**Folding crop spraying drone: product brief**

**Who and why**
- A farm machinery group will sell it through its dealers to growers and spraying contractors. Their fields are too wet, steep or small for a tractor.
- The group reopens our price every year.

**What it is**
- An electric multi-rotor drone that sprays field crops from a 16 litre lift-out tank, and folds for transport.

**Goals and targets**
- Volume: 10,000 a year.
- Factory cost: at most 2,900 US dollars without the battery pack.
- Payload: 16 kg of liquid.
- Mass with pack and empty tank: 24.9 kg, for a two-person lift.
- Full lift: at least 1.6 times take-off weight. With one rotor stopped at full load, it must still carry its weight down.
- Hover power at full load: 4.6 kW.
- Hover at full load: 7 minutes, with 20 % of the pack left.
- Spray: at least 3 litres a minute, over a 4 m swath from 2 m above the crop.
- Folded: within 1,350 x 800 x 850 mm, for a pickup bed.
- Unfolding by one person without tools: 5 minutes. Changing tank and pack: 1 minute.
- Filler opening: at least 80 mm wide.
- Landing: twice take-off weight on one side of the gear.

**Environment**
- Up to 40 °C, crop chemicals, dust, and hosing down every evening.

**Must fit**
- Our exchange pack: 51.8 V, 17.5 Ah, 6.4 kg. Its body is 220 x 88 mm and 195 mm deep, under a wider head, and it plugs in downwards.
- Standard 110-degree flat fan nozzles.

**Our shop and suppliers**
- We assemble, test and machine in house. Regular suppliers cover sheet metal, composites, plastics, rubber, castings, forgings, profiles and tube, springs, electronics, motors and surface treatment.

# The design

**What the air has to carry**

The brief allows 24.9 kg plus 16 kg of liquid, or 401 N. My sum of the pieces, wires and hoses is an estimated 29.5 kg, so I size for 45.5 kg: 45.5 x 9.81 = 446 N.

Four rotors would be cheaper, but with one stopped only one balanced pair is left. With six, I can also rest the rotor opposite the dead one. The other four then carry 446 / 4 = 112 N on average. The chosen motor and propeller give 132 N, so all six could lift 6 x 132 / 446 = 1.78 times the weight if the pack could feed them. Eight rotors would add two more arms to pay for and unfold.

Hover power sets the propeller. Six discs of 838 mm have 3.31 m². The ideal power at 401 N is √(401³ / (2 x 1.225 x 3.31)) = 2.8 kW, or 4.6 kW at an assumed 61 % overall efficiency. Propellers of 762 mm would need a tenth more. At 446 N the same sum gives 5.4 kW.

**Direct drive**

At 5.4 kW each motor takes 900 W. With 85 % motor efficiency and about 2,440 rpm, that is 3.0 N·m against a rating of 3.5. The aft balance puts about 7 N more on the tail, which makes 3.3 N·m there. That is too near the rating to trust on assumed efficiencies, so a bench run in 40 °C air must settle the stator's size. Full thrust needs about 3.0 x 132 / 74 = 5.4 N·m, against a peak of 6. A frameless 100 x 15 mm outrunner does this without a gearbox. Two 6901 bearings carry its 12 mm shaft, whose head takes the thrust. The bell's crown is a fan that draws air through the windings. The side pods are canted 4 degrees to help yaw.

**Arms that pass each other**

Side arms that folded down would hit the ground: they are about 650 mm long and hinge less than 500 mm up. They therefore fold along the body, by 120 degrees in front and 114 behind. Leaning hinge pins lift the front arms over the rear ones. The short nose and tail arms fold down 70 degrees, and thrust presses their hinges onto the stops.

Open, the front and rear side rotors pass with 863 - 838 = 25 mm between tips in plan. The front ones also run about 115 mm higher.

An over-centre latch would be quicker, but wear would show as play at the rotor. I use a threaded sleeve, M45 x 3, that slides over the joint and wedges on a 4 degree cone shared by both halves. It costs ten turns an arm.

**Aluminium arms, for the price**

The tubes are 40 x 1.2 mm 6061-T6. On a front arm the moment where the fitting's spigot ends is 132 N x 0.57 m = 75 N·m. Over a section modulus of 1,378 mm³ that is 55 MPa, against a yield strength of 240. Fatigue at the spring pin's holes, 13 mm further in, and creep of the nylon lock sleeve are still to be worked out. The bare tube bends about 4.3 mm. A 40 x 2 mm carbon tube would weigh about 0.37 kg/m against 0.40, which saves less than 0.1 kg over all six arms. The cost target rules it out.

**A frame around two wells**

The liquid must sit near the rotors' centre, because its weight disappears in flight. The tank stands only 29 mm behind it, so the balance moves little as it empties. The pack drops in behind. That moves the balance aft by 6.4 x 197 / 45.5 = 28 mm, and the rear rotors work harder for it. A tank slung underneath would need longer legs and could not be lifted out from above.

Two die-cast A380 trays carry three arms each, and two extruded box beams join them past the tank. One casting would be about 530 x 660 mm; split, the larger is about 500 x 410 mm. Spars up to 27 mm high run from the hinge seats to the beams. Glass-filled nylon shells only cover the trays and carry the satellite aerials, the flight controller, the pack and the tank's rim. That rim rests right above the beams.

**From tank to leaf**

The tank is blown HDPE, which stands the chemicals and gives a hollow handle in the same shot. Its outlet valve drops into a funnel, where a pin opens it, so no hose is undone at a change.

Eight size 01 nozzles give about 8 x 0.39 = 3.1 litres a minute at 3 bar. Each of four bought pumps feeds two of them, and is rated at 1.5 litres a minute. The spray bars hang under the side rotors, so the downwash carries the drops. The outer nozzles are about 0.89 m from the centre line. Check valves stop the drip.

**Legs from one stock tube**

Legs, skids and crossbars are all 20 x 1.5 mm tube, joined by cast saddles. Twice take-off weight on one skid is 2 x 446 / 2 = 446 N a leg. The skid ties the front and rear feet together, so mainly the sideways lean bends a leg. At the socket's mouth the leg stands 57 mm inboard of its foot: 446 x 57 / 375 mm³ = 68 MPa. At the mount's screw holes, 14 mm further up, it is 446 x 59.5 / 260 mm³ = 102 MPa.

Rubber feet 10 mm thick hold the screw heads under the skids 3.8 mm off flat ground. At 446 N a leg, rubber and skid together give an estimated 3 mm. Feet of 7 mm would leave the heads only 0.8 mm, and they would scrape.

**Keeping water and heat apart**

The body's boards lie in rooms closed by sponge gaskets and slit glands, and each speed controller sits in its own sealed pod. The spray board in the tank seat has only a hood, open toward the pumps. It needs a sealed case or potting, which the model lacks. Cooling vents and arm openings lead only to drained spaces. Heat leaves through metal: the finned motor mount cools the controller, and a hollow block in the front tray cools the radio link through a gap pad.

AWG12 wires run inside each arm, and an AWG8 trunk joins the power board aft to the hub board in front. Hoses run outside the arms in elastic clips, where they can be replaced.

**Tooling for 10,000 a year**

This volume pays for dies and moulds, so I ask for draft, ribs and few undercuts. Apart from the turned motor shafts, machining is kept to seats, hinges, threads, holes and the tank's neck. All six arms share one hinge, one lock and one motor. Tubes are sawn and drilled, gaskets are die-cut, and the battery socket, pumps, radar, camera and nozzles are bought.

**Building and mending it**

Boards go into the trays first. Arms with their motors then drop onto dowels and are screwed from below. Beams, landing gear, tank seat, radar, pod guards and spray bars follow. The shells close the body, tank and pack go in, and the propellers come last. In service, a guard comes off with four screws and a shell with six.

**Check against the brief**

- Volume: the processes suit it, but capacity isn't shown. Machining and assembly times for 60,000 arms a year must be worked out.
- Cost: not costed. Aluminium arms, shared hinges and motors, one leg tube and moulded covers serve it.
- Payload and tank: met, about 16.6 litres by the tank's inside sizes.
- Mass: missed, an estimated 29.5 kg against 24.9. I see no cheap cure, so I ask the group: are 29.5 kg and 5.4 kW in hover acceptable?
- Full lift: missed. The motors could give 1.78, but the flight controller holds the pack to 150 A, or 7.8 kW. That lifts (7.8 / 5.4)^(2/3), about 1.3 times the weight. For 1.6, the limit, the wiring, the pack's fuse and the socket must bear 5.4 x 1.6^(3/2) = 10.9 kW, about 210 A, if the group's pack can give it.
- One rotor stopped: missed as it stands. The average of 112 N is below 132 N, but the motors would run at about 3.0 x 112 / 74 = 4.5 N·m, above their rated 3.5; how long they bear that must be settled with their maker. The tail carries more. Tank and pack set the balance 16 x 29 / 45.5 + 28 = 38 mm aft, and the nose and tail rotors stand 695 mm out, which adds 446 x 38 / (2 x 695) = 12 N. At 124 N the tail draws 900 x (124 / 74)^(3/2) / 51.8 = 38 A. A 30 A fuse could blow on the way down, so each arm has one of 50 A. Yaw is a weak spot: with a side rotor and its opposite at rest, three of the four left turn the same way, so the aircraft would spin as it comes down. The front left and rear left rotors must swap directions and cants, so that two stay turning each way. Yaw then can't be steered apart from roll and pitch, even with the nose or tail rotor dead, where today's directions allow it, so the descent is to be tested on a tether. The swap also tips the left spray bars by 8 degrees, and their clearance when folded must be checked.
- Hover power: missed, about 5.4 kW, because of the mass.
- Hover time: to be tested; 906 Wh x 0.8 / 5.4 kW gives 8 minutes.
- Spray rate: 3.1 litres a minute by calculation; hose losses to be tested.
- Swath: to be tested in the downwash.
- Folded size: met, an estimated 1,193 x 725 x 734 mm.
- Unfolding and changing times: to be tested. Six sleeves of ten turns are the slow part.
- Filler: met, 95.6 mm.
- Landing: the leg tubes hold by calculation, at 102 MPa against a yield strength of 240; the skids, feet, saddles and nylon leg mounts are to be tested.
- Heat, chemicals, dust and hosing: to be tested, once the spray board is sealed. I estimate 77 °C at the radio link in 40 °C air, and the first aircraft must confirm it.
- Pack: its 220 x 88 mm body fits at nominal size, 195 mm deep, with 0.3 mm a side at the guide ribs. The tolerances of pack, tray and shell must still be summed.
- Nozzles: 110-01 flat fans are drawn, but the supplier must confirm that their M12 caps take standard tips.

One other weak spot remains. No sensor tells the pilot that a sleeve is loose. Each sleeve needs one, which bars take-off until it is tight.

There is no stop button on the body, because the rotors ring it. The stick command and the pack's switch alone would be slow to find in a fright, so the hand controller, which isn't in the model, must get a guarded button that stops all six motors.

The model that follows has no sleeve sensors, no rotor swap, no sealing for the spray board and no path for 210 A yet. Next:

1. Add the sensors, the spray board's sealing and the rotor swap, then check the left arms' folding and fly the tether test.
2. Settle the pack's current with the group, and resize its path.
3. Settle the mass and the stator's size, and cost the drone.

All three hold up the order for dies, and so its release.

design.py (build123d, millimetres) builds the pieces and their assembly, and ends with product, the parts list, where each made piece names the folder of its shop programs. Its other words: bodies: what moves as one, the first standing still; joins: how the copies of a body hold; joints: a tree, each at 0 in the pose drawn; stops: copies that meet at the end of a range; springs: their two ends; cables: drawn only; order: each copy with the way it comes from, and how far; show: about six seconds of the product at work; carries: the load of its use; yearly: how many are made in a year; spec: the ratings, loads, sizes and flows of such a product; drives: what moves each axis; tools: tool points with their payload; balances: it walks, flies, swims or balances; harnesses: wires and cables with their ends, holds and runs, cut to length. Part 1 of 4:

FILE: design.py
"""Folding six-rotor crop sprayer with a 16 litre lift-out tank. The nose points to -y."""
import math
from collections import defaultdict, namedtuple
from functools import cache

from build123d import *


CUT = Mode.SUBTRACT
DRAFT = 1
PITCH = {3: 0.5, 4: 0.7, 5: 0.8, 6: 1, 8: 1.25, 12: 1.75}  # ISO 261 coarse threads
CLEAR = {3: 3.4, 4: 4.5, 5: 5.5, 6: 6.6}  # ISO 273 medium


def both(spots):
    """These spots, and their mirror images left of the centre line."""
    return [*spots, *((-p[0], *p[1:]) for p in reversed(spots) if p[0])]


def rect(x0, x1, y0, y1):
    return [(x0, y0), (x1, y0), (x1, y1), (x0, y1)]


def centred(length, width, x=0, y=0):
    return rect(x - length / 2, x + length / 2, y - width / 2, y + width / 2)


def polar(radius, angles):
    return [(radius * math.cos(math.radians(a)), radius * math.sin(math.radians(a))) for a in angles]


DIAGONALS = (45, 135, 225, 315)

# Arms. face: where the arm leaves the body; side: it folds to its left (1), its right (-1) or down (0);
# lean: roll of the hinge pin, which lifts the front arms over the rear ones as they fold; hand: 1 turns anticlockwise;
# hub, blades: compass angles as parked; slid: how far the lock sleeve is pushed back.
# Three rotors turn each way, and each side rotor turns against its mirror image.
Arm = namedtuple("Arm", "name kind face heading rise length side lean fold hand hub blades slid")
FRONT_FACE, FRONT_HEADING, FRONT_RISE, FRONT_LENGTH, FRONT_LEAN, FRONT_FOLD = (255, -152, 495), 26, 6, 655, 11, 120
REAR_FACE, REAR_HEADING, REAR_RISE, REAR_LENGTH, REAR_LEAN, REAR_FOLD = (240, 168, 465), 24.5, -1.5, 650, -11.2, 114
left = lambda p: (-p[0], *p[1:])
ARMS = [
    Arm("nose", "Nose", (0, -300, 495), -90, 3, 398, 0, 0, 70, 1, 48, (178, 173), 0),
    Arm("front right", "Front", FRONT_FACE, -FRONT_HEADING, FRONT_RISE, FRONT_LENGTH, 1, FRONT_LEAN, FRONT_FOLD, -1, -8, (57, 51), 0),
    Arm("rear right", "Rear", REAR_FACE, REAR_HEADING, REAR_RISE, REAR_LENGTH, -1, REAR_LEAN, REAR_FOLD, 1, -13, (-73, -69), 0),
    Arm("tail", "Tail", (0, 365, 470), 90, 5, 328, 0, 0, 70, -1, 90, (-38, -35), 0),
    Arm("rear left", "Rear", left(REAR_FACE), 180 - REAR_HEADING, REAR_RISE, REAR_LENGTH, 1, REAR_LEAN, REAR_FOLD, -1, 62, (-57, -53), 0),
    Arm("front left", "Front", left(FRONT_FACE), 180 + FRONT_HEADING, FRONT_RISE, FRONT_LENGTH, -1, FRONT_LEAN, FRONT_FOLD, 1, 120, (67, 71), 114),
]
TUBE_D, TUBE_WALL, TUBE_END = 40, 1.2, 66  # the tube ends this far short of the motor's axis

# Hinge: x along the arm from the body's face, +y the side that it folds to
PIVOT = (-26, 10)
PIVOT_D, PIVOT_THREAD, PIVOT_HEAD_D, PIVOT_HEAD_H = 8, 6, 13, 3
PIN_L, PIN_GROOVE_D, PIN_CLIP_T, ROLLER_D, ROLLER_L = 51, 6, 0.7, 16, 18  # DIN 6799 groove
ROOT_W, ROOT_H, ROOT_MOUTH, ROOT_END = 45, 48, -48, -88
ROOT_DUCT, ROOT_RIB_W, ROOT_RIB_H, ROOT_RIB_FROM = centred(37, 40), 10, 9, -82
FORK_POCKET, FORK_POCKET_END = rect(-18, 0, -15.5, 15.5), -16
ROOT_SCREWS, ROOT_THREAD, ROOT_DOWELS, DOWEL_D, DOWEL_L = (-57, -77), 6, (-9, 9), 4, 8
ROOT_MIDDLE, DOWEL_PRESS, DOWEL_SLIP = sum(ROOT_SCREWS) / 2, DOWEL_D - 0.02, DOWEL_D + 0.1
FORK_GAP, FORK_END, FORK_R, FORK_MOUTH, FORK_LEAD = 36.2, -47, 8.5, (-15, -12.5), 0.6
EAR_R, EAR_SPAN, EAR_GAP, EAR_ROOT, EAR_STOP = 11, 32, 20, -7, 22.8
STOP_Y, TONGUE_L, TONGUE_H = -12, 16, 34
TONGUE_CORE, CORNER_CORES = rect(-17.6, -14.1, -10, 10), [(-17.6, -19.2), (-17.6, 19.2)]
LOCK_D, LOCK_PITCH, LOCK_FROM, LOCK_TO, LOCK_TRAVEL = 45, 3, 19, 50, 60
SPIGOT_D, SPIGOT_END, FITTING_BORE, CROSS_PIN_X, CROSS_PIN_D = 37.5, 85, 32, 72, 4
EAR_GUSSET_T, EAR_GUSSET_L, EAR_GUSSET_W = 3, 10, 22  # ramps in the bore carry the ears into the barrel
CONE_D, CONE_ANGLE, CONE_L = 47.4, 4, 17  # tongue and barrel make one cone, on which the sleeve wedges
SLEEVE_D, SLEEVE_MOUTH, SLEEVE_L, SLEEVE_LIP_D, SLEEVE_LIP = 54, 1.5, 60, 40.5, 3
WASHER_D, WASHER_T = 22, 1
DISC_D, DISC_T, DISC_H = 20, 0.9, (FORK_GAP - EAR_SPAN) / 2 - WASHER_T  # 1.5 high when free: 970 N, and 4 to 6 N m of friction
GROMMET_HOLE, LOOM_BORE, SMALL_GROMMET_BORE, BREATHER_HOLE = 14, 9.3, 3.5, 8.4
BUNG_L, BUNG_T, BUNG_SQUEEZE, BUNG_SLIT, BUNG_HOLE_Z = 5, 2.5, 0.5, 1.1, -11.5
STOCK = 0.6  # left on castings for machining

# Motor pod: origin where the motor's axis meets the tube's, x outward
POD_R, DECK_R, DECK_Z, DECK_T = 64, 58, 10, 3
SADDLE_FROM, SADDLE_TO, CLAMP_W, CLAMP_Y, CLAMP_GAP, CLAMP_T = -104, -57, 62, 26, 0.5, 5
CLAMP_SCREWS = [(x, y) for x in (-96, -76) for y in (-CLAMP_Y, CLAMP_Y)]
CAP_FROM, CAP_TO = -150, -69
COVER_FROM, COVER_STEP, COVER_W = -182, -136, 47
COVER_SCREWS = [(-141, -CLAMP_Y), (-141, CLAMP_Y)]
POD_DOWEL_X, POD_DOWEL_TOP = -75.5, 26
CAP_DRAINS, CAP_DRAIN_D = [(POD_DOWEL_X, y) for y in (-5, 5)], 5  # a rear tube drains by its spare dowel hole
GUARD_R, GUARD_FOOT_R, GUARD_DEPTH, GUARD_WALL, GUARD_TAIL = 66, 43, 50, 2, -66.5
GUARD_RIM, GUARD_SEAL, GUARD_GASKET_T = (GUARD_R, GUARD_TAIL, 32), 1, 1.5
GUARD_SCREWS, GUARD_WELL_D, GUARD_LUG = polar(53, DIAGONALS), 8, 3
MOTOR_SCREWS = polar(25, DIAGONALS)
LEAD_Y, LEAD_D, LEAD_PITCH, LEAD_HOLE, LEAD_SLOT = 38, 5.3, 7.2, 3.6, (24, 10)
LEADS = [(k * LEAD_PITCH, 0) for k in (-1, 0, 1)]
ESC_OUTLINE = both([(29, -43), (29, -29), (52, -29), (52, 29)])
HEAT_PAD_SIZE, HEAT_PAD_T, HEAT_PAD_Y = (50, 16), 2, 22
ESC_SCREWS, ESC_FEED, ESC_Z, HEAT_PAD = centred(94, 49), (-20, 19), 2, centred(*HEAT_PAD_SIZE, 0, HEAT_PAD_Y)
BOARD_T = 1.6

# Motor: 100 x 15 stator, two 6901 bearings
SHAFT_D, BEARING_D, BEARING_W, INNER_RING_D, BEARING_Z = 12, 24, 6, 15.8, (17, 41)
BEARING_SEAT, JOURNAL_D, BELL_SEAT_D = BEARING_D - 0.01, SHAFT_D - 0.02, SHAFT_D + 0.01  # M7, f6, m5
BASE_R, BASE_RIM_Z, TOWER_D, TOWER_TOP = 51, 20, 31, 47
BASE_DRAIN, BASE_DRAIN_H, BASE_DRAINS = rect(-3, 3, LEAD_Y, BASE_R + 1), 3, (0, 90, 180)  # out under the rim, inboard and to both sides
STATOR_D, STATOR_Z, STATOR_H = 100, 26, 15
RING_D, RING_BORE, RING_Z, RING_TOP = 107, 101, 23, 46
BELL_R, BELL_Z, BELL_TOP = 55, 58, 65
FAN_VANES, FAN_WINDOW_W, FAN_WINDOW_TOP, CROWN_DRAINS = range(0, 360, 30), 16, 49.5, polar(37, (45, 225))
SHAFT_END, SHAFT_HEAD_D, SHAFT_HEAD_H, CLIP_GROOVE_D, CLIP_T = 13, 16, 3, 11.5, 1  # DIN 471 groove
SHIM_T = 0.3
GROOVE_TOP = BEARING_Z[0] - SHIM_T

# Propeller: 838 x 229
HUB_T, BLADE_PIVOT, EYE_R, BLADE_T, PLATE_T = 7, 38, 14, 6, 3
BLADE_SHANK = rect(10, 58, -9, 9)
HUB_SCREWS, HUB_SEAT = polar(15, DIAGONALS), 4
BOLT_SHOULDER, BOLT_THREAD_L, WAVE_GAP, BLADE_NUT_AF = 16, 8.5, 1.2, 10
PLATE_TOP = HUB_T + 2 * WASHER_T + BLADE_T + PLATE_T
NUT_SEAT = PLATE_TOP + WAVE_GAP - BOLT_SHOULDER
BLADE_Z = BELL_TOP + HUB_T + WASHER_T + BLADE_T / 2
# along the blade, leading edge, trailing edge, pitch angle, thickness, thickness at the edges, camber
BLADE = [(20, 13, -13, 0, 5, 4, 0), (34, 14, -18, 5, 5, 3, 0.5), (52, 17, -34, 13, 5, 1.6, 2.2), (76, 20, -47, 17, 5, 1.1, 4.2), (112, 21, -47, 15, 4.8, 1, 4.6),
         (160, 20, -42, 11.5, 4.4, 1, 4.2), (215, 18, -36, 9, 3.8, 1, 3.7), (270, 16, -29, 7.5, 3.2, 1, 3.1), (320, 13, -23, 6.5, 2.6, 1, 2.5), (355, 11, -17, 6, 2.1, 1, 1.8),
         (372, 9, -14, 5.5, 1.8, 1, 1.3), (381, 2, -12, 5.5, 1.4, 1, 0.6)]

# Spray bar: origin where strut and bar meet, +x toward the long end
STRUT_X, STRUT_D, STRUT_TOP, STRUT_SOCKET, STRUT_SCREW_Z, BAR_Z = -104, 24, -26, -58, -46, -284
BAR_D, BAR_WALL, BAR_LONG, BAR_SHORT, BAR_SCREW_Z, STRUT_FOOT = 20, 1, 184, 98, 26, 15
HOLDER_D, HOLDER_NECK, HOLDER_FOOT, BARB_Z, BARB_TIP, NOZZLE_THREAD = 18, 12, -14, 19, 24, 12
NOZZLE_SPIGOT, CHECK_D, CHECK_TOP, HOLDER_TOP, UNION_THREAD, UNION_SEAT, UNION_DEPTH = 9, 9.6, 11, 28, 8, 11, 6
TEE_WALL, TEE_HALF, TEE_BRANCH = 3, 28, 42
BLEED_Y, BLEED_TOP, BLEED_REACH, BLEED_TOE, BLEED_THREAD_L = 29, 46, 22, 16, 9
BLEED_BOSS = BLEED_Y - STRUT_D / 2 - TEE_WALL - 1
STRUT_BORE = STRUT_D + 0.25
HOSE_D, HOSE_BORE, HOSE_CLIPS, HOSE_CLIP_W, HOSE_OFF, HOSE_DROOP = 10, 6.5, (178, 440), 8, 36, 45

# Body
WALL, BELLY_Z, SEAM_Z, FRONT_TOP, REAR_TOP, SPLIT_Y = 2, 432, 470, 530, 500, -46
WING = both([(0, -245, 60), (125, -222, 150), (238, -181), (265, -127), (214, -62, 20), (201, SPLIT_Y)])
WING_TOP = both([(0, -196, 60), (120, -184, 150), (241, -168), (261, -127), (211, -64, 20), (199, SPLIT_Y - 3)])
WING_BELLY = both([(0, -215, 60), (118, -196, 150), (196, -179), (201, -127), (200, -66, 20), (197, SPLIT_Y - 2)])
SNOUT = both([(34, -298), (50, -240, 20), (54, -170)])
WELL_X, WELL_Y, WELL_CORNER, CHANNEL_X = 166, 103, 35, 201
REAR = both([(WELL_X - WELL_CORNER, WELL_Y), (WELL_X, WELL_Y - WELL_CORNER), (WELL_X, SPLIT_Y), (CHANNEL_X, SPLIT_Y), (CHANNEL_X, 112), (249, 143), (225, 196), (200, 270), (52, 304), (36, 363)])
BATTERY_Y, BATTERY_L, BATTERY_W, BATTERY_FOOT = 197, 220, 88, 305
BATTERY_WELL = centred(BATTERY_L + 2, BATTERY_W + 2, 0, BATTERY_Y)
BATTERY_GUIDES, BATTERY_PLAY = ((-80, 80), (-24, 24)), 0.3
CATCH_W, CATCH_T, CATCH_LEDGE, CATCH_PLAY, CATCH_TRAVEL, CATCH_RAMP_H, CATCH_TAB_H = 36, 4, 4, 0.3, 6.5, 15, 23
CATCH_TIP, CATCH_WINDOW, KEEPER_FROM, KEEPER_TO, KEEPER_WALL, KEY_H = 244, 260, 257, 283, 3, 26
KEEPER_SCREWS, CATCH_SPRING_D, CATCH_WIRE, CATCH_SPRING_FREE = both([(23.5, 264)]), 6.5, 0.7, 27
FRONT_POSTS = both([(158, -183), (77, -187), (122, -62)])
REAR_POSTS = both([(187, 96), (160, 212), (48, 289)])
POST_D, POST_WELL_D, POST_SEAT, POST_THREAD_L, BOLT_BOSS_H, BOARD_POST_D, BOARD_THREAD_L = 8, 9.5, 3, 9, 10, 6.5, 7
POST_CLEAR = 4.8  # ISO 273 coarse, for the shrinkage of the nylon shells
PEDESTAL, PEDESTAL_T, PEDESTAL_WALL = (38, 24), 6, 4
# The boards lie in three sealed rooms: a bay in each half of the body, and one under the nose cover
BAY_X, BAY_FRONT, BAY_WALL, BAY_SEAL, BAY_GASKET_T, GASKET_W = 104, -158, 3, 2, 3, 4
GLAND_Z, GLAND_T, GLAND_WALL, TRUNK_BORE, BUS_BORE, COAX_BORE = 461, 7, 2, 12.4, 3, 1.2
RTK_SPOTS, RTK_SCREWS, RTK_LEAD = both([(184, -140)]), [(-14, -13), (14, -13)], (0, -20)
NOSE_WINGS, NOSE_WING_Z = rect(-109, 109, -168, -52), 550
NOSE_HUMP = both([(40, -234), (53, -172, 30), (96, -54)])
NOSE_CROWN, NOSE_CROWN_Z, NOSE_WALL = both([(34, -217), (46, -172, 30), (86, -62)]), 560, 2
NOSE_SCREWS, NOSE_ROOM = both([(55, -144), (55, -72)]), rect(-65, 65, -160, -59)
NOSE_VENTS, NOSE_SLITS = [centred(10, 16, x, -228) for x in (-21, -7, 7, 21)], (-82, 82)
HATCH = rect(-47, 47, -153, -131)
BEAM_X, BEAM_W, BEAM_H, BEAM_WALL, BEAM_L, GEAR_Y = 183, 25, 20, 2, 446, 45
CAMERA_Y, LAMP_X, EYE_SCREW, EYE_LEAD_D = -146, 52, 11, 8
FLOOR_GROMMETS, BREATHERS = [(0, -60), (88, 127)], [(-60, -60), (-84, 127)]

# Boards: place, size and screws
HUB_AT, HUB_SIZE, HUB_HOLES = (0, -98, 442), (170, 50), centred(160, 40)
LINK_AT, LINK_PAD_SQUEEZE = (-37, 12), 0.4  # the radio link, on the hub board
LINK_SINK = (HUB_AT[0] + LINK_AT[0], HUB_AT[1] + LINK_AT[1], HUB_AT[2] - HEAT_PAD_T + LINK_PAD_SQUEEZE)
POWER_AT, POWER_SIZE, POWER_HOLES, SOCKET_SCREWS = (0, 127, 442), (190, 36), centred(180, 26), both([(37, 0)])
FLIGHT_AT, FLIGHT_SIZE, FLIGHT_HOLES = (0, -98, 535), (96, 60), centred(88, 52)
SPRAY_AT, SPRAY_SIZE, SPRAY_HOLES = (0, -62, 200), (120, 40), centred(112, 32)
SOCKET_SIZE, SOCKET_TOP, SOCKET_BLADES, TAIL_D = (56, 20), 518, (-20, -14, -8, 8, 14, 20), 3
SOCKET_EAR_T, SOCKET_FLANGE, POWER_LEAD_HOLE = 4, 4.5, ([(FLOOR_GROMMETS[1][0], 0)], 6)
BOARD_RESTS = [(0, -2), (-46, -6), (46, -6)]  # posts that bear the push of the plugs on the hub board
SOCKET_TAILS = [(x, y) for x in SOCKET_BLADES for y in (-5.5, 0, 5.5)]
ESC_PHASES = [(x, -LEAD_Y) for x, _ in LEADS]
HUB_TRUNK, POWER_TRUNK, TRUNK_PITCH, TRUNK_HOLE = (58, 18), (55, -11), 14, 4.4

# Landing gear
LEG_D, LEG_WALL, LEG_TOP, LEG_FOOT, CROSSBAR_Z = 20, 1.5, (BEAM_X, -179, BELLY_Z - BEAM_H), (247.5, -297.1, 20), 214
MOUNT_BOLTS, MOUNT_W, MOUNT_T, MOUNT_DEPTH, MOUNT_FLOOR, MOUNT_SCREW, MOUNT_GUSSET = (-35, 50), 32, 4, 46, 10, 32, (9.6, 13.4)
SADDLE_NECK, SADDLE_END, SADDLE_NUT, SADDLE_WASHER_D, SKID_L = 15, 33, 8, 14, 750
CLIP_Y, CLIP_W, CLIP_WALL, CLIP_THROAT, CLIP_SCREW = -70, 24, 5.5, 14.2, 19
HANGER_BOLTS, HANGER_SCREWS, HANGER_T, HANGER_WEB_X, HANGER_EDGE_X = (-46, 36), (-20, 10), 2, 168, 194
RADAR_D, RADAR_H, RADAR_DROP, RADAR_SCREW = 110, 96, 16, 28
RADAR_SCREWS = both([(RADAR_SCREW, 0)])

# Tank and seat: origin on the floor under the outlet
TANK_Y, TANK_L, TANK_W, TANK_TOP, TANK_FOOT, TANK_WALL = 29, 372, 142, 657, 268, 2.2
NECK_D, NECK_TILT, NECK_MOUTH = 100, 31, (164, 0, 698)
CAP_D, CAP_H, CAP_WALL, CAP_SEAL = 120, 25, 3, 2
NECK_PITCH, NECK_THREAD_Z, NECK_THREAD_H, NECK_TURNS, CAP_LUGS, CAP_LUG_T = 6, -16, 1.8, 2, (65, 155, 245, 335), 3
GASKET_BORE, GASKET_T = 86, 3
OUTLET_D, OUTLET_Z, OUTLET_PITCH, OUTLET_THREAD_Z, OUTLET_THREAD_H, OUTLET_SEAL = 40, 250, 4, 253, 1.4, 2
VENT_HOLES, VENT_HOLE_D = polar(6.5, DIAGONALS), 3
SEAT_Z, SEAT_TOP, SEAT_WALL = 168, 350, 2
SEAT_RIBS, SEAT_RIB_H = [((14, -122), (14, 71)), ((-134, -14), (134, -14)), ((-134, 14), (134, 14))], 10
HOOD, HOOD_TOP, HOOD_WALL, HOOD_NOTCH_Z = centred(132, 52, 0, SPRAY_AT[1] - TANK_Y), 260, 1.5, 240
HOOD_SCREWS = both([(68, SPRAY_AT[1] - TANK_Y)])
SEAT_FLOOR = both([(0, -143, 40), (130, -113), (140, -88), (140, 76)])
SEAT_RIM = both([(0, -152, 40), (142, -122), (169, -88), (169, 82)])
SEAT_SLOTS = [*(centred(36, 11, x, 272) for x in (-58, 58)), *(centred(34, 6, x, 196) for x in (-66, 66))]
PUMP_X, PUMP_Y, PUMP_FOOT, PUMP_AXIS_Z, PUMP_SCREWS = 104, 43, 173, 42, [(12, -14), (12, 14)]
PUMP_INLET, PUMP_OUTLET, PUMP_MOTOR_L = (-18, 0, 10), (61, 0, 80), 56
MANIFOLD_Z, MANIFOLD_TOP, MANIFOLD_BORE, MANIFOLD_REACH, BARB_BORE = 183, 200, 22, 34, 4
MANIFOLD_SCREWS, METER_TOP, FUNNEL_R, FUNNEL_TOP, LEVEL_AT = [(0, -26), (0, 26)], 232, 36, 260, (0, 56, 250)
POPPET_PIN_TOP, POPPET_LIFT, HOPPER_GUIDES, HOPPER_PLAY = 227, 5, (-9, 9), 1


# ---------------------------------------------------------------- sketches and features

def tan(degrees):
    return math.tan(math.radians(degrees))


def outline(points, r=0, inset=0, z=0):
    """A sketch through anticlockwise corners (x, y) or (x, y, radius), rounded and drawn in by inset."""
    spots, corners = [Vector(p[0], p[1], z) for p in points], []
    for k, spot in enumerate(spots):
        a, b = (spot - spots[k - 1]).normalized(), (spots[(k + 1) % len(spots)] - spot).normalized()
        turn = math.atan2(a.cross(b).Z, a.dot(b))
        spot += Vector(-a.Y - b.Y, a.X + b.X) * (inset / (1 + a.dot(b)))
        radius = points[k][2] if len(points[k]) > 2 else r
        if radius:
            radius = max(radius - inset * math.copysign(1, turn), 0.4)
            run = radius * math.tan(abs(turn) / 2)
            corners.append((spot - a * run, spot + (b - a).normalized() * (radius / math.cos(turn / 2) - radius), spot + b * run))
        else:
            corners.append((spot,))
    edges = []
    for corner, following in zip(corners, corners[1:] + corners[:1]):
        if len(corner) > 1:
            edges.append(Edge.make_three_point_arc(*corner))
        edges.append(Edge.make_line(corner[-1], following[0]))
    return Face(Wire(edges))


def pad(points, z0, z1, r=0, draft=DRAFT, inset=0, on=Plane.XY, mode=Mode.ADD):
    """A sketch raised or sunk from z0 to z1; it narrows by the draft on the way."""
    sketch = on * outline(points, r, inset, z0)
    if not draft:
        return extrude(sketch, abs(z1 - z0), dir=on.z_dir * math.copysign(1, z1 - z0), mode=mode)
    return loft([sketch, on * outline(points, r, inset + abs(z1 - z0) * tan(draft), z1)], ruled=True, mode=mode)


def turned(profile, on=Plane.XY, mode=Mode.ADD):
    """A profile of (radius, z) revolved about the plane's z axis."""
    return revolve(on * (Plane.XZ * outline(profile)), Axis(on.origin, on.z_dir), mode=mode)


def cones(spots, d, z0, z1, draft=DRAFT, on=Plane.XY):
    height, way = abs(z1 - z0), on.z_dir * math.copysign(1, z1 - z0)
    starts = [Plane(on.from_local_coords((x, y, z0)), on.x_dir, way) for x, y in spots]
    return [Solid.make_cone(d / 2, d / 2 - height * tan(draft), height, s) if draft else Solid.make_cylinder(d / 2, height, s) for s in starts]


def bosses(spots, d, z0, z1, draft=DRAFT, on=Plane.XY):
    add(cones(spots, d, z0, z1, draft, on))


def holes(spots, d, z0, z1, draft=0, on=Plane.XY):
    add(cones(spots, d, z0, z1, draft, on), mode=CUT)


def crowned(base, crown, z0, z1, r, inset, fullness):
    """A skin that rises from one outline and rolls over to a smaller one."""
    sections, last = [], math.radians(78)
    for k in range(6):
        rise = math.sin(last * k / 5) / math.sin(last)
        share = fullness * (1 - math.cos(last * k / 5)) / (1 - math.cos(last)) + (1 - fullness) * rise
        points = [(p[0] + (q[0] - p[0]) * share, p[1] + (q[1] - p[1]) * share, *p[2:]) for p, q in zip(base, crown)]
        sections.append(outline(points, r, inset, z0 + (z1 - z0) * rise))
    loft(sections)


def level(part, z):
    """The edges that lie at height z."""
    return [e for e in part.edges() if all(abs((e @ t).Z - z) < 1e-4 for t in (0, 0.4, 1))]


def creases(part):
    """The edges at which two faces meet at an angle."""
    sides = defaultdict(list)
    for face in part.faces():
        for edge in face.edges():
            sides[edge].append(face.normal_at(edge @ 0.5))
    return [edge for edge, normals in sides.items() if normals[0].dot(normals[-1]) < 0.99]


def spot(frame, x=0, y=0, z=0):
    return (frame * Pos(x, y, z)).position


def way(frame, x=0, y=0, z=0):
    return (spot(frame, x, y, z) - frame.position).normalized()


MIDDLE = [(0, 0)]
ALONG_X = Plane.YZ  # sketch (y, z), depth x
ACROSS = Plane.XZ  # sketch (x, z), depth -y
UP, DOWN, HOME, FLIP = (0, 0, 1), (0, 0, -1), Location(), Rot(180, 0, 0)


def arm_frame(arm):
    return Pos(arm.face) * Rot(0, 0, arm.heading) * Rot(0, -arm.rise, 0)


def hinge_frame(arm):
    return arm_frame(arm) * Rot({1: arm.lean, -1: 180 - arm.lean, 0: -90}[arm.side], 0, 0)


def root_seat(arm):
    """The middle of the hinge root's lower face; z points up."""
    half = (ROOT_H if arm.side else ROOT_W) / 2 - (ROOT_MOUTH - ROOT_MIDDLE) * tan(DRAFT)
    return arm_frame(arm) * Rot(arm.side * arm.lean, 0, 0) * Pos(ROOT_MIDDLE, 0, -half)


POD_TILT = 4


def pod_frame(arm):
    return arm_frame(arm) * Pos(arm.length, 0, 0) * Rot(-POD_TILT * arm.side, 0, 0)


# ---------------------------------------------------------------- arm and hinge

@cache
def hinge_root_casting():
    w, h = ROOT_W / 2, ROOT_H / 2
    with BuildPart() as tongue:
        bosses(MIDDLE, CONE_D, 0, TONGUE_L, CONE_ANGLE, ALONG_X)
        pad(rect(-w - ROOT_MOUTH * tan(0.6), STOP_Y + STOCK, -TONGUE_H / 2, TONGUE_H / 2), 0, TONGUE_L, on=ALONG_X, mode=Mode.INTERSECT)
    with BuildPart() as root:
        pad(centred(ROOT_W, ROOT_H), ROOT_MOUTH, 0, 4, 0.6, on=ALONG_X)
        cheek = [(ROOT_MOUTH, -w - 1), (0, -w - 1), (0, STOP_Y + 1), (-8, STOP_Y + 3, 4), (PIVOT[0] + EAR_R, PIVOT[1] + EAR_R, 12), (ROOT_MOUTH, w - 0.5)]
        pad(cheek, -h - 1, h + 1, draft=0, mode=Mode.INTERSECT)
        pad(rect(STOP_Y + STOCK, w + 6, STOCK - FORK_GAP / 2, FORK_GAP / 2 - STOCK), 0, ROOT_MOUTH, 1.5, 0.6, on=ALONG_X, mode=CUT)
        pad(centred(ROOT_W, ROOT_H), ROOT_MOUTH, ROOT_END, 4, on=ALONG_X)
        pad(ROOT_DUCT, ROOT_END, ROOT_MOUTH, 4, 0.6, on=ALONG_X, mode=CUT)
        for angle, face in ((0, w), (90, h), (270, h)):  # ribs for the screws
            pad(rect(face - ROOT_RIB_H - 0.4, face - 2, -ROOT_RIB_W / 2, ROOT_RIB_W / 2), ROOT_MOUTH, ROOT_RIB_FROM, 1, on=ALONG_X.rotated((angle, 0, 0)))
        pad(FORK_POCKET, ROOT_MOUTH, FORK_POCKET_END, 3, 0.6, on=ALONG_X, mode=CUT)
        add(tongue.part)
        for start, end in ((TONGUE_L, 2.5), (FORK_POCKET_END, -2.5)):
            pad(TONGUE_CORE, start, end, 1.6, on=ALONG_X, mode=CUT)
        holes(CORNER_CORES, 4.4, 0, FORK_POCKET_END + 3, 2, ALONG_X)
    return root.part


def make_hinge_root():
    """Fork in the body. Its tongue lies on the arm's flat, and the sleeve wedges the two together."""
    gap = FORK_GAP / 2
    cheek = [(40, gap + FORK_LEAD), (FORK_MOUTH[1], gap + FORK_LEAD), (FORK_MOUTH[0], gap), (FORK_END, gap, FORK_R)]
    with BuildPart() as root:
        add(hinge_root_casting())
        pad([*cheek, *((x, -z, *r) for x, z, *r in reversed(cheek))], -STOP_Y, -ROOT_W, draft=0, on=ACROSS, mode=CUT)
        holes([PIVOT], PIVOT_D, -ROOT_H, ROOT_H)
        for spots, d in (([(x, 0) for x in ROOT_SCREWS], ROOT_THREAD), ([(ROOT_MIDDLE, y) for y in ROOT_DOWELS], DOWEL_SLIP)):
            holes(spots, d, -ROOT_H, ROOT_H)
            holes(spots, d, 0, -ROOT_W, on=ACROSS)
    return root.part


@cache
def arm_fitting_casting():
    r, ear = LOCK_D / 2 + STOCK, EAR_SPAN / 2 + 2 * STOCK
    tip = PIVOT[0] - EAR_R
    with BuildPart() as fitting:
        pad(rect(-20, EAR_STOP, -ear, ear), 0, tip - 1, 1.5, on=ALONG_X)
        ears = [(1, -25), (1, 25), (EAR_ROOT, 25), (EAR_ROOT, PIVOT[1] + EAR_R + 0.6), (tip, PIVOT[1] + EAR_R, EAR_R), (tip, 2, EAR_R), (EAR_ROOT, -15), (EAR_ROOT, -25)]
        pad(ears, -ROOT_H, ROOT_H, draft=0, mode=Mode.INTERSECT)
        pad(centred(60, EAR_GAP), tip - 1, EAR_ROOT + 1.5, on=ALONG_X, mode=CUT)
        pad(rect(STOP_Y - 4.5, 13, -9, 9), EAR_ROOT, 0, 4, 2, on=ALONG_X, mode=CUT)
        turned([(FITTING_BORE / 2, 0), (CONE_D / 2 + STOCK, 0), (r + 0.35, CONE_L), (r, LOCK_TO + STOCK),
                (SPIGOT_D / 2 + STOCK + 0.4, LOCK_TO + STOCK), (SPIGOT_D / 2 + STOCK, SPIGOT_END), (FITTING_BORE / 2 + 1, SPIGOT_END)], ALONG_X)
        for angle in (0, 180):
            pad([(0, EAR_SPAN / 2 - EAR_GUSSET_T), (EAR_GUSSET_L, ear), (0, ear)], -EAR_GUSSET_W / 2, EAR_GUSSET_W / 2, draft=0, on=ACROSS.rotated((angle, 0, 0)))
    return fitting.part


FITTING_PROFILE = [(SPIGOT_D / 2 - 0.6, SPIGOT_END), (SPIGOT_D / 2, SPIGOT_END - 1), (SPIGOT_D / 2, LOCK_TO), (LOCK_D / 2 - 2, LOCK_TO), (LOCK_D / 2, LOCK_TO - 2), (LOCK_D / 2, CONE_L), (CONE_D / 2, 0)]


def make_arm_fitting():
    with BuildPart() as fitting:
        add(arm_fitting_casting())
        turned([*FITTING_PROFILE, (30, 0), (30, SPIGOT_END)], ALONG_X, CUT)
        for up in (1, -1):
            pad(rect(-50, STOCK, -30, 30), up * EAR_SPAN / 2, up * 30, draft=0, mode=CUT)
        pad(rect(-50, TONGUE_L + 1, -30, STOP_Y), -30, 30, draft=0, mode=CUT)
        pad(rect(-50, STOCK, EAR_STOP, 30), -30, 30, draft=0, mode=CUT)
        holes([PIVOT], PIVOT_D, -30, 30)
        holes([(CROSS_PIN_X, 0)], CROSS_PIN_D, -30, 30)
    return fitting.part


def cone_radius(x):
    return CONE_D / 2 - x * tan(CONE_ANGLE)


@cache
def lock_sleeve_moulding():
    r, core = SLEEVE_D / 2, (LOCK_D - LOCK_PITCH) / 2
    with BuildPart() as sleeve:
        turned([(0, SLEEVE_MOUTH), (r, SLEEVE_MOUTH), (r - 1.6, SLEEVE_L - 4), (r - 4, SLEEVE_L), (0, SLEEVE_L)], ALONG_X)
        for angle in range(0, 360, 60):
            pad(rect(r - 4, r + 1.2, -2, 2), SLEEVE_MOUTH, SLEEVE_L - 8, 1.2, on=ALONG_X.rotated((angle + 30, 0, 0)))
        turned([(0, 0), (cone_radius(0) - 0.3, 0), (cone_radius(LOCK_FROM) - 0.3, LOCK_FROM - 1), (core - 0.2, LOCK_FROM - 0.5), (core - 0.6, SLEEVE_L - SLEEVE_LIP),
                (SLEEVE_LIP_D / 2, SLEEVE_L - SLEEVE_LIP), (SLEEVE_LIP_D / 2, SLEEVE_L), (0, SLEEVE_L)], ALONG_X, CUT)
    return sleeve.part


SLEEVE_PROFILE = [(cone_radius(SLEEVE_MOUTH) + 0.5, SLEEVE_MOUTH), *((cone_radius(x), x) for x in (SLEEVE_MOUTH + 1, TONGUE_L)), (cone_radius(TONGUE_L), LOCK_FROM),
                  ((LOCK_D - LOCK_PITCH) / 2, LOCK_FROM + 1.5), ((LOCK_D - LOCK_PITCH) / 2, SLEEVE_L - SLEEVE_LIP)]


def make_lock_sleeve():
    with BuildPart() as sleeve:
        add(lock_sleeve_moulding())
        turned([(0, 0), *SLEEVE_PROFILE, (0, SLEEVE_L - SLEEVE_LIP)], ALONG_X, CUT)
        holes(MIDDLE, LOCK_D, LOCK_FROM, LOCK_TO + 1, on=ALONG_X)
    return sleeve.part


def tube(d, wall, start, end, cross=(), single=()):
    """A tube along x, with holes (x, direction, diameter) right across it or through a single wall."""
    with BuildPart() as piece:
        with BuildSketch(ALONG_X.offset(start)):
            Circle(d / 2)
            Circle(d / 2 - wall, mode=CUT)
        extrude(amount=end - start)
        for x, along, size in cross:
            holes(MIDDLE, size, -d, d, on=Plane((x, 0, 0), z_dir=along))
        for x, along, size in single:
            holes(MIDDLE, size, 0, d, on=Plane((x, 0, 0), z_dir=along))
    return piece.part


def arm_tube(kind):
    """A side arm's tube has a hole for the pod's dowel on the right arm, and another for that on the left."""
    arms = [a for a in ARMS if a.kind == kind]
    dowels = [(a.length + POD_DOWEL_X, way(hinge_frame(a).inverse() * pod_frame(a), z=1), DOWEL_D + 0.1) for a in arms]
    return TUBE_D, TUBE_WALL, LOCK_TO, arms[0].length - TUBE_END, [(CROSS_PIN_X, UP, CROSS_PIN_D)], dowels


def make_nose_arm_tube():
    return tube(*arm_tube("Nose"))


def make_front_arm_tube():
    return tube(*arm_tube("Front"))


def make_rear_arm_tube():
    return tube(*arm_tube("Rear"))


def make_tail_arm_tube():
    return tube(*arm_tube("Tail"))


def make_hose_clip():
    """An elastic band round the tube, with an eye for the hose."""
    with BuildPart() as clip:
        for z, d in ((0, TUBE_D), (HOSE_OFF, HOSE_D)):
            bosses([(0, z)], d + 3.6, -HOSE_CLIP_W / 2, HOSE_CLIP_W / 2, on=ALONG_X)
        pad(rect(-1.5, 1.5, 0, HOSE_OFF), -HOSE_CLIP_W / 2, HOSE_CLIP_W / 2, on=ALONG_X)
        for z, d in ((0, TUBE_D - 0.8), (HOSE_OFF, HOSE_D - 0.1)):
            holes([(0, z)], d, HOSE_CLIP_W / 2, -HOSE_CLIP_W / 2, 0.5, ALONG_X)
    return clip.part


def make_tube_bung():
    """Seals the pod toward the arm. The loom is laid in through the slit, which shuts as the bung is pressed in."""
    with BuildPart() as bung:
        for d, start, end in ((TUBE_D - 2 * TUBE_WALL, 0, -BUNG_L), (TUBE_D, BUNG_T, BUNG_L)):
            bosses(MIDDLE, d + 2 * BUNG_SQUEEZE, 0, end, on=ALONG_X)
            holes(MIDDLE, d - 4, end, start, 2, ALONG_X)
            pad(rect(-BUNG_SLIT / 2, BUNG_SLIT / 2, -TUBE_D, BUNG_HOLE_Z), 0, end, draft=-DRAFT, on=ALONG_X, mode=CUT)
        holes([(0, BUNG_HOLE_Z)], LOOM_BORE, 0, BUNG_T, on=ALONG_X)
    return bung.part


def make_root_bung():
    """Closes a hinge root toward the body and grips the loom; slit like the tube's bung."""
    end = ROOT_RIB_FROM
    with BuildPart() as bung:
        pad(ROOT_DUCT, ROOT_END, end, 4, inset=-BUNG_SQUEEZE, on=ALONG_X)
        pad(ROOT_DUCT, end, ROOT_END + BUNG_T, 4, 2, BUNG_T - BUNG_SQUEEZE, ALONG_X, CUT)
        holes(MIDDLE, LOOM_BORE, ROOT_END, end, on=ALONG_X)
        pad(rect(-ROOT_W, 0, -BUNG_SLIT / 2, BUNG_SLIT / 2), ROOT_END, end, draft=-DRAFT, on=ALONG_X, mode=CUT)
    return bung.part


def make_friction_washer():
    with BuildPart() as washer:
        bosses(MIDDLE, WASHER_D, 0, WASHER_T, 0)
        holes(MIDDLE, PIVOT_D + 0.2, 0, WASHER_T)
    return washer.part


# ---------------------------------------------------------------- motor pod

def keyhole(radius, tail, half, z, inset=0):
    """The outline of a pod: round, with a flat tail toward the arm."""
    radius, tail, half = radius - inset, tail + inset, half - inset / 2
    (x, y), = polar(radius, [125])
    corners = [(x, y, z), (tail, half, z), (tail, -half, z), (x, -y, z)]
    return Face(Wire([Edge.make_three_point_arc(corners[-1], (radius, 0, z), corners[0]), *(Edge.make_line(a, b) for a, b in zip(corners, corners[1:]))]))


def mount_skin(inset=0):
    with BuildPart() as skin:
        turned([(0, 0), (POD_R - inset, 0), (POD_R - 0.2 - inset, 4 - inset / 2), (DECK_R - inset / 2, DECK_Z - inset), (0, DECK_Z - inset)])
        with BuildSketch(ALONG_X.offset(SADDLE_FROM - 2)) as arch:
            Circle(TUBE_D / 2 + DECK_T - inset)
        with BuildPart(mode=Mode.PRIVATE) as saddle:
            extrude(ALONG_X.offset(SADDLE_FROM - 2) * arch.sketch_local, SADDLE_TO - SADDLE_FROM + 4)
            pad(rect(SADDLE_FROM - inset, SADDLE_TO - inset, -30, 30), 0, 30, draft=1.5, mode=Mode.INTERSECT)
        add(saddle.part)
    return skin.part


@cache
def motor_mount_casting():
    with BuildPart() as mount:
        add(mount_skin())
        loft([keyhole(*GUARD_RIM, 0), keyhole(*GUARD_RIM, 2.5, 0.2)], ruled=True)  # flange for the guard's gasket
        bosses([(POD_DOWEL_X, 0)], 9, TUBE_D / 2, POD_DOWEL_TOP, 2)
        pad(rect(SADDLE_FROM, -54, -CLAMP_W / 2, CLAMP_W / 2), 0, 7, 3, 1.5)
        for x in (-101, -94, -87, -80):  # cooling fins
            pad(centred(3.6, 43, x, 0), 6, 32, 1.5, 1.5)
        add(mount_skin(DECK_T), mode=CUT)
        bosses(GUARD_SCREWS, 9, DECK_Z - 1, 0, 2)
        bosses(ESC_SCREWS, 7, DECK_Z - 1, ESC_Z, 2)
        pad(HEAT_PAD, DECK_Z - 1, ESC_Z + 1.8, 3, 3)
        holes(MOTOR_SCREWS, 8.6, DECK_Z - DECK_T, 0, -2)
        pad(centred(*LEAD_SLOT, 0, LEAD_Y), DECK_Z, DECK_Z - DECK_T, 4.5, -2, mode=CUT)
    return mount.part


def make_motor_mount():
    """Upper half of the tube clamp, deck for the motor and heat sink for its controller."""
    with BuildPart() as mount:
        add(motor_mount_casting())
        holes(CLAMP_SCREWS, 4, 0, 8)
        holes(GUARD_SCREWS + ESC_SCREWS, 3, 0, DECK_Z)
        holes(MOTOR_SCREWS, CLEAR[4], 0, DECK_Z)
        holes([(POD_DOWEL_X, 0)], DOWEL_PRESS, 0, POD_DOWEL_TOP)  # the dowel sets the rotor's cant and keeps the pod on its tube
    return mount.part


@cache
def clamp_cap_casting(socket):
    with BuildPart() as cap:
        bosses(MIDDLE, TUBE_D + 5, CAP_FROM - 2, CAP_TO + 2, 0, ALONG_X)
        pad(rect(CAP_FROM, CAP_TO, -30, 30), -CLAMP_GAP, -30, draft=1.5, mode=Mode.INTERSECT)
        pad(rect(CAP_FROM, CAP_TO, -CLAMP_W / 2, CLAMP_W / 2), -CLAMP_GAP, -CLAMP_T, 4, 1.5)
        if socket:
            bosses([(STRUT_X, 0)], STRUT_D + 8, -10, STRUT_SOCKET)
            holes([(STRUT_X, 0)], STRUT_D - 1, STRUT_SOCKET, STRUT_TOP - STOCK, 1.5)
            holes(CAP_DRAINS, CAP_DRAIN_D, STRUT_TOP, -CLAMP_T, 2)
        holes(MIDDLE, TUBE_D, CAP_FROM - 2, CAP_TO + 2, on=ALONG_X)
        holes(CLAMP_SCREWS, CLEAR[4] + 0.3, -CLAMP_T, 0, 2)
        holes(COVER_SCREWS, CLEAR[3] + 0.3, -CLAMP_T, 0, 2)
    return cap.part


def make_clamp_cap():
    return clamp_cap_casting(False)


def make_strut_cap():
    with BuildPart() as cap:
        add(clamp_cap_casting(True))
        holes([(STRUT_X, 0)], STRUT_BORE, STRUT_SOCKET, STRUT_TOP)
        holes([(STRUT_X, STRUT_SCREW_Z)], CLEAR[4], -20, 20, on=ACROSS)
    return cap.part


def tip_cover_skin(inset=0):
    with BuildPart() as skin:
        pad(rect(COVER_FROM, SADDLE_FROM - 0.5, -COVER_W / 2, COVER_W / 2), 0, 40, 4, 1.5, inset)
        roof = [(COVER_FROM - 5, -9), (-95, -9), (-95, 31), (COVER_STEP + 4, 31, 3), (COVER_STEP - 2, 34, 5), (COVER_FROM + 20, 38, 9), (COVER_FROM - 5, 32)]
        pad(roof, -30, 30, draft=0, inset=inset, on=ACROSS, mode=Mode.INTERSECT)
    return skin.part


def make_tip_cover():
    with BuildPart() as cover:
        add(tip_cover_skin())
        bosses(COVER_SCREWS, 8, 0, 13)
        add(tip_cover_skin(2), mode=CUT)
        holes(MIDDLE, TUBE_D + 0.4, COVER_FROM - 2, SADDLE_FROM + 2, on=ALONG_X)
        holes(COVER_SCREWS, 2.4, 0, 11, 0.5)
    return cover.part


def guard_skin(inset=0):
    rows = [(*GUARD_RIM, -GUARD_SEAL), (GUARD_R - 0.5, GUARD_TAIL + 0.5, 31.6, -11), (GUARD_FOOT_R + 4, GUARD_TAIL + 8, 19, 5 - GUARD_DEPTH + inset / 2), (GUARD_FOOT_R - 2, GUARD_TAIL + 13, 15, inset - GUARD_DEPTH)]
    with BuildPart() as skin:
        loft([keyhole(*row, inset) for row in rows], ruled=True)
    return skin.part


def make_motor_guard():
    """With the mount, its gasket and the tube's bung it makes the speed controller's sealed case."""
    with BuildPart() as room:
        add(guard_skin(GUARD_WALL))
        holes(GUARD_SCREWS, GUARD_WELL_D + 2 * GUARD_WALL, 0, -GUARD_DEPTH, -DRAFT)
    with BuildPart() as guard:
        add(guard_skin())
        add(room.part, mode=CUT)
        bosses(GUARD_SCREWS, 9, -GUARD_SEAL, 0)
        holes(GUARD_SCREWS, GUARD_WELL_D, -GUARD_LUG, -GUARD_DEPTH, -DRAFT)
        holes(GUARD_SCREWS, CLEAR[3], 0, -GUARD_LUG)
        holes(MIDDLE, TUBE_D + 0.2, GUARD_TAIL - 2, GUARD_TAIL + 8, on=ALONG_X)
        holes(MIDDLE, BREATHER_HOLE, -GUARD_DEPTH, 4 - GUARD_DEPTH)  # seat of the breather or the rod aerial
    return guard.part


def make_guard_gasket():
    with BuildPart() as gasket:
        extrude(keyhole(*GUARD_RIM, 0), GUARD_GASKET_T, UP)
        extrude(keyhole(*GUARD_RIM, 0, GASKET_W), GUARD_GASKET_T, UP, mode=CUT)
        pad(rect(GUARD_TAIL - 1, 0, -TUBE_D / 2 - 0.2, TUBE_D / 2 + 0.2), 0, GUARD_GASKET_T, draft=0, mode=CUT)
    return gasket.part


def make_motor_grommet():
    """Seals the three motor leads in the deck, and lines the stator base's window."""
    with BuildPart() as grommet:
        pad(centred(*LEAD_SLOT), 0, -1.5, 4.5, inset=-1.5)
        pad(centred(*LEAD_SLOT), 0, 2 * DECK_T, 4.5, 2, -0.4)
        holes(LEADS, LEAD_D, 2 * DECK_T, -1.5, -DRAFT)
    return grommet.part


def base_drains():
    with BuildPart() as drains:
        for angle in BASE_DRAINS:
            pad(BASE_DRAIN, DECK_Z, DECK_Z + BASE_DRAIN_H, draft=3, on=Plane.XY.rotated((0, 0, angle)))
    return drains.solids()


@cache
def stator_base_casting():
    bore, tower = BEARING_D / 2 - STOCK, TOWER_D / 2 + STOCK
    low, high = BEARING_Z[0] + BEARING_W - STOCK, BEARING_Z[1] + STOCK
    with BuildPart() as base:
        turned([(bore, DECK_Z), (BASE_R, DECK_Z), (BASE_R - 0.3, BASE_RIM_Z), (BASE_R - 2, BASE_RIM_Z), (BASE_R - 2.4, DECK_Z + 2.5, 1), (tower + 1.4, DECK_Z + 2.5, 1.5), (tower + 1, STATOR_Z + STOCK),
                (tower + 0.3, STATOR_Z + STOCK), (tower, TOWER_TOP), (bore, TOWER_TOP), (bore - 0.2, high), (10.4, high), (10.8, low), (bore - 0.3, low)])
        bosses(MOTOR_SCREWS, 9, DECK_Z + 1, DECK_Z + 8, 2)
        for angle in range(0, 360, 90):
            pad(centred(*LEAD_SLOT, 0, LEAD_Y), DECK_Z + 3, DECK_Z, 4.5, 3, -1, Plane.XY.rotated((0, 0, angle)), CUT)
        add(base_drains(), mode=CUT)
    return base.part


def make_stator_base():
    with BuildPart() as base:
        add(stator_base_casting())
        r = BEARING_SEAT / 2
        turned([(0, DECK_Z), (r + 0.5, DECK_Z), (r, DECK_Z + 0.5), (r, BEARING_Z[0] + BEARING_W), (0, BEARING_Z[0] + BEARING_W)], mode=CUT)
        turned([(0, BEARING_Z[1]), (r, BEARING_Z[1]), (r, TOWER_TOP - 0.5), (r + 0.5, TOWER_TOP), (0, TOWER_TOP)], mode=CUT)
        turned([(TOWER_D / 2, STATOR_Z), (20, STATOR_Z), (20, TOWER_TOP), (TOWER_D / 2 - 0.5, TOWER_TOP), (TOWER_D / 2, TOWER_TOP - 0.5)], mode=CUT)
        holes(MOTOR_SCREWS, 4, DECK_Z, DECK_Z + 8)
    return base.part


BELL_SPIGOT_D, BELL_SPIGOT_Z, BELL_BORE = RING_BORE - 0.05, RING_TOP - 3, SHAFT_D - 0.02

def fan_windows(inset=0):
    with BuildPart() as windows:
        for angle in FAN_VANES:
            pad(rect(45, BELL_R + 2, -FAN_WINDOW_W / 2, FAN_WINDOW_W / 2), BELL_SPIGOT_Z - 1, FAN_WINDOW_TOP - inset, 0, 3, inset, Plane.XY.rotated((0, 0, angle + FAN_VANES.step / 2)))
    return windows.solids()


@cache
def motor_bell_casting():
    """The crown is a radial fan: air comes in under the magnet ring, rises through the stator and leaves by the windows in the rim."""
    spigot = BELL_SPIGOT_D / 2 + STOCK
    with BuildPart() as vane:
        pad(rect(27, 49, -1.1, 1.1), BELL_Z - 1, RING_TOP + 1, draft=2)
        split(bisect_by=Plane((43, 0, BELL_Z - 1), z_dir=(-1, 0, -1)))
    with BuildPart() as bell:
        turned([(4.9, TOWER_TOP), (7.7, TOWER_TOP), (7.8, TOWER_TOP + 1.5), (9.6, TOWER_TOP + 2), (10, BELL_Z, 1), (19, BELL_Z), (19.5, BELL_Z - 2), (42, BELL_Z - 2), (47.6, RING_TOP + 4), (48, BELL_SPIGOT_Z),
                (spigot, BELL_SPIGOT_Z), (spigot + 0.1, RING_TOP - STOCK), (BELL_R, RING_TOP - STOCK), (BELL_R - 0.2, RING_TOP + 5.5, 1.5), (49, RING_TOP + 7, 2), (43, BELL_Z, 3), (22, BELL_Z, 1), (21.5, BELL_TOP),
                (5.4, BELL_TOP)])
        for angle in FAN_VANES:
            add(Rot(0, 0, angle) * vane.part)
        add(fan_windows(), mode=CUT)
        holes(CROWN_DRAINS, 3.4, BELL_Z, BELL_Z - 2, -3)
    return bell.part


def make_motor_bell():
    with BuildPart() as bell:
        add(motor_bell_casting())
        r = BELL_SPIGOT_D / 2
        turned([(r - 0.5, BELL_SPIGOT_Z), (60, BELL_SPIGOT_Z), (60, RING_TOP), (r, RING_TOP), (r, BELL_SPIGOT_Z + 0.5)], mode=CUT)
        holes(MIDDLE, BELL_BORE, RING_TOP, BELL_TOP)
        holes(HUB_SCREWS, 4, BELL_Z - 1, BELL_TOP)
    return bell.part


def make_motor_shaft():
    """Its head takes the thrust and centres the propeller. It is pressed into the bell and slides into the bearings, where the circlip keeps it."""
    r, seat, groove = JOURNAL_D / 2, BELL_SEAT_D / 2, GROOVE_TOP - CLIP_T - 0.1
    with BuildPart() as shaft:
        turned([(0, SHAFT_END), (r - 0.5, SHAFT_END), (r, SHAFT_END + 1), (r, groove), (CLIP_GROOVE_D / 2, groove), (CLIP_GROOVE_D / 2, GROOVE_TOP), (r, GROOVE_TOP), (r, TOWER_TOP), (seat, TOWER_TOP), (seat, BELL_TOP),
                (SHAFT_HEAD_D / 2, BELL_TOP), (SHAFT_HEAD_D / 2, BELL_TOP + SHAFT_HEAD_H - 0.5), (SHAFT_HEAD_D / 2 - 0.5, BELL_TOP + SHAFT_HEAD_H), (0, BELL_TOP + SHAFT_HEAD_H)])
    return shaft.part


PLATE = both([(22, -9.5, 12), (31, -EYE_R, 14), (BLADE_PIVOT + EYE_R, -EYE_R, 13.5), (BLADE_PIVOT + EYE_R, EYE_R, 13.5), (31, EYE_R, 14), (22, 9.5, 12)])
BLADE_PIVOTS = [(BLADE_PIVOT, 0), (-BLADE_PIVOT, 0)]


@cache
def blade_hub_casting():
    with BuildPart() as hub:
        pad(centred(2 * (BLADE_PIVOT + 12), 24), 0, HUB_T, 11.5, 2)
        bosses(MIDDLE, 43, 0, HUB_T, 2)
        holes(MIDDLE, SHAFT_HEAD_D - 1, HUB_T, 0, 2)
        holes(HUB_SCREWS, 8.6, HUB_T, HUB_SEAT, 3)
        holes(HUB_SCREWS, CLEAR[4] + 0.3, HUB_SEAT, 0, 2)
        for x, y in BLADE_PIVOTS:  # pockets keep the nuts from turning
            pad(hexagon(BLADE_NUT_AF + 0.5), 0, NUT_SEAT, draft=2, on=Plane(Pos(x, y, 0)), mode=CUT)
    return hub.part


def make_blade_hub():
    with BuildPart() as hub:
        add(blade_hub_casting())
        holes(MIDDLE, SHAFT_HEAD_D + 0.1, 0, HUB_T)
        holes(BLADE_PIVOTS, PIVOT_D, 0, HUB_T)
    return hub.part


def make_blade_plate():
    with BuildPart() as plate:
        pad(PLATE, 0, PLATE_T, draft=0)
        holes(BLADE_PIVOTS, PIVOT_D, 0, PLATE_T)
    return plate.part


def blade_line(row, hand, face, shares=(0, 0.08, 0.3, 0.65, 1)):
    """Points across a section, from the leading edge: on its back (1), its camber line (0) or its belly (-1)."""
    x, lead, trail, pitch, thick, edge, camber = row
    fullness = {0.08: 0.6, 0.3: 1, 0.65: 0.65}
    return [Vector(x, hand * (y := lead + (trail - lead) * s), y * tan(pitch) + 4 * camber * s * (1 - s) + face * (edge + (thick - edge) * fullness.get(s, 0)) / 2) for s in shares]


def blade(hand):
    sections = []
    for row in BLADE:
        back, belly = blade_line(row, hand, 1), blade_line(row, hand, -1)
        curves = [Edge.make_spline(line, parameters=[0, 0.08, 0.3, 0.65, 1]) for line in (back, belly)]
        sections.append(Face(Wire([curves[0], Edge.make_line(back[-1], belly[-1]), curves[1], Edge.make_line(belly[0], back[0])])))
    with BuildPart() as piece:
        loft(sections)
        for up in (1, -1):
            pad([(-EYE_R, -EYE_R, 13.5), (27, -EYE_R, 9), (27, EYE_R, 9), (-EYE_R, EYE_R, 13.5)], 0, up * BLADE_T / 2)
            pad(BLADE_SHANK, 0, up * BLADE_T / 2, 8.5)
        holes(MIDDLE, PIVOT_D + 0.2, -BLADE_T, BLADE_T)
        pad(BLADE_SHANK, BLADE_T / 2, BLADE_T, 8.5, -30, 1, mode=CUT)
    return piece.part


def make_anticlockwise_blade():
    return blade(1)


def make_clockwise_blade():
    return blade(-1)


# ---------------------------------------------------------------- spray bar and landing gear

def tee_bores():
    """The two halves of the bar's bore, and the strut's socket."""
    halves = [cones(MIDDLE, BAR_D + 0.1, 0, end * (TEE_HALF + 30), -0.5, ALONG_X)[0] for end in (1, -1)]
    with BuildPart() as socket:
        bosses(MIDDLE, STRUT_D + 0.1, STRUT_FOOT, TEE_BRANCH + 40, -0.5)
        bosses(MIDDLE, STRUT_D - 2 * BAR_WALL, STRUT_FOOT, 1, 11)
        add(halves, mode=CUT)
    return [*halves, socket.part]


def make_bar_tee():
    with BuildPart() as piece:
        r = BAR_D / 2 + TEE_WALL
        turned([(0, -TEE_HALF), (r - 1.2, -TEE_HALF), (r + 0.3, -12, 20), (r + 0.3, 12, 20), (r - 1.2, TEE_HALF), (0, TEE_HALF)], ALONG_X)
        r = STRUT_D / 2 + TEE_WALL
        turned([(0, 2), (BAR_D / 2 + 1.5, 2), (r, STRUT_FOOT - 1), (r, TEE_BRANCH - 8), (r - 1.2, TEE_BRANCH), (0, TEE_BRANCH)])
        for front in (1, -1):
            bosses([(0, BAR_SCREW_Z)], 10, 0, front * (r + 1), 2, ACROSS)
        add(tee_bores(), mode=CUT)
        holes([(0, BAR_SCREW_Z)], CLEAR[4], -20, 20, on=ACROSS)
    return piece.part


LEG_WAY = (Vector(LEG_FOOT) - Vector(LEG_TOP)).normalized()
LEG_L = (Vector(LEG_FOOT) - Vector(LEG_TOP)).length
KNEE = (CROSSBAR_Z - LEG_TOP[2]) / LEG_WAY.Z
KNEE_AT = Vector(LEG_TOP) + LEG_WAY * KNEE
KNEE_SLANT, HEEL_SLANT = math.degrees(math.asin(LEG_WAY.X)), math.degrees(math.asin(-LEG_WAY.Y))


def saddle_casting(slant):
    """Plugs a tube's end (along z) and sits on another tube; a screw through that one draws it tight."""
    plug = LEG_D / 2 - LEG_WALL - 0.03
    with BuildPart() as piece:
        turned([(6.5, 3), (LEG_D / 2 + 0.8, 3), (LEG_D / 2 + 1.1, SADDLE_NECK), (plug, SADDLE_NECK), (plug - 0.16, SADDLE_END - 1), (plug - 1, SADDLE_END), (0, SADDLE_END),
                (0, SADDLE_END - SADDLE_NUT), (5, SADDLE_END - SADDLE_NUT, 1)])
        holes(MIDDLE, LEG_D, -30, 30, on=ALONG_X.rotated((0, -slant, 0)))
    return piece.part


def saddle(slant):
    with BuildPart() as piece:
        add(saddle_casting(slant))
        holes(MIDDLE, 5, SADDLE_END, SADDLE_END - SADDLE_NUT)
    return piece.part


def make_crossbar_saddle():
    return saddle(KNEE_SLANT)


def make_leg_saddle():
    return saddle(HEEL_SLANT)


def washer_seat(slant):
    """From the tube's axis to the face on which the saddle's screw bears."""
    return round(LEG_D / 2 / math.cos(math.radians(slant)) + SADDLE_WASHER_D / 2 * tan(slant) + 1, 1)


def saddle_washer(slant, screw=5):
    """Spreads the pull of a saddle's screw over the back of the tube."""
    with BuildPart() as washer:
        bosses(MIDDLE, SADDLE_WASHER_D, -washer_seat(slant), 0)
        holes(MIDDLE, LEG_D, -30, 30, on=ALONG_X.rotated((0, -slant, 0)))
        holes(MIDDLE, CLEAR[screw], -washer_seat(slant), 0, -DRAFT)
    return washer.part


def make_knee_washer():
    return saddle_washer(KNEE_SLANT)


def make_heel_washer():
    return saddle_washer(HEEL_SLANT)


def make_crossbar_washer():
    return saddle_washer(0, 4)


def leg_plane(hand):
    """x runs down a front leg from its top; z is the axis of the screw there."""
    down = Vector(hand * LEG_WAY.X, LEG_WAY.Y, LEG_WAY.Z)
    return Plane((0, 0, 0), down, down.cross(Vector(0, 1, 0)))


def leg_tube(hand):
    return LEG_D, LEG_WALL, MOUNT_FLOOR, LEG_L - SADDLE_NECK, [(MOUNT_SCREW, UP, CLEAR[4]), (KNEE, leg_plane(hand).to_local_coords(Vector(1, 0, 0)), CLEAR[5])]


STRUT = (STRUT_D, BAR_WALL, STRUT_FOOT, STRUT_TOP - BAR_Z, [(x, (0, 1, 0), CLEAR[4]) for x in (BAR_SCREW_Z, STRUT_SCREW_Z - BAR_Z)])
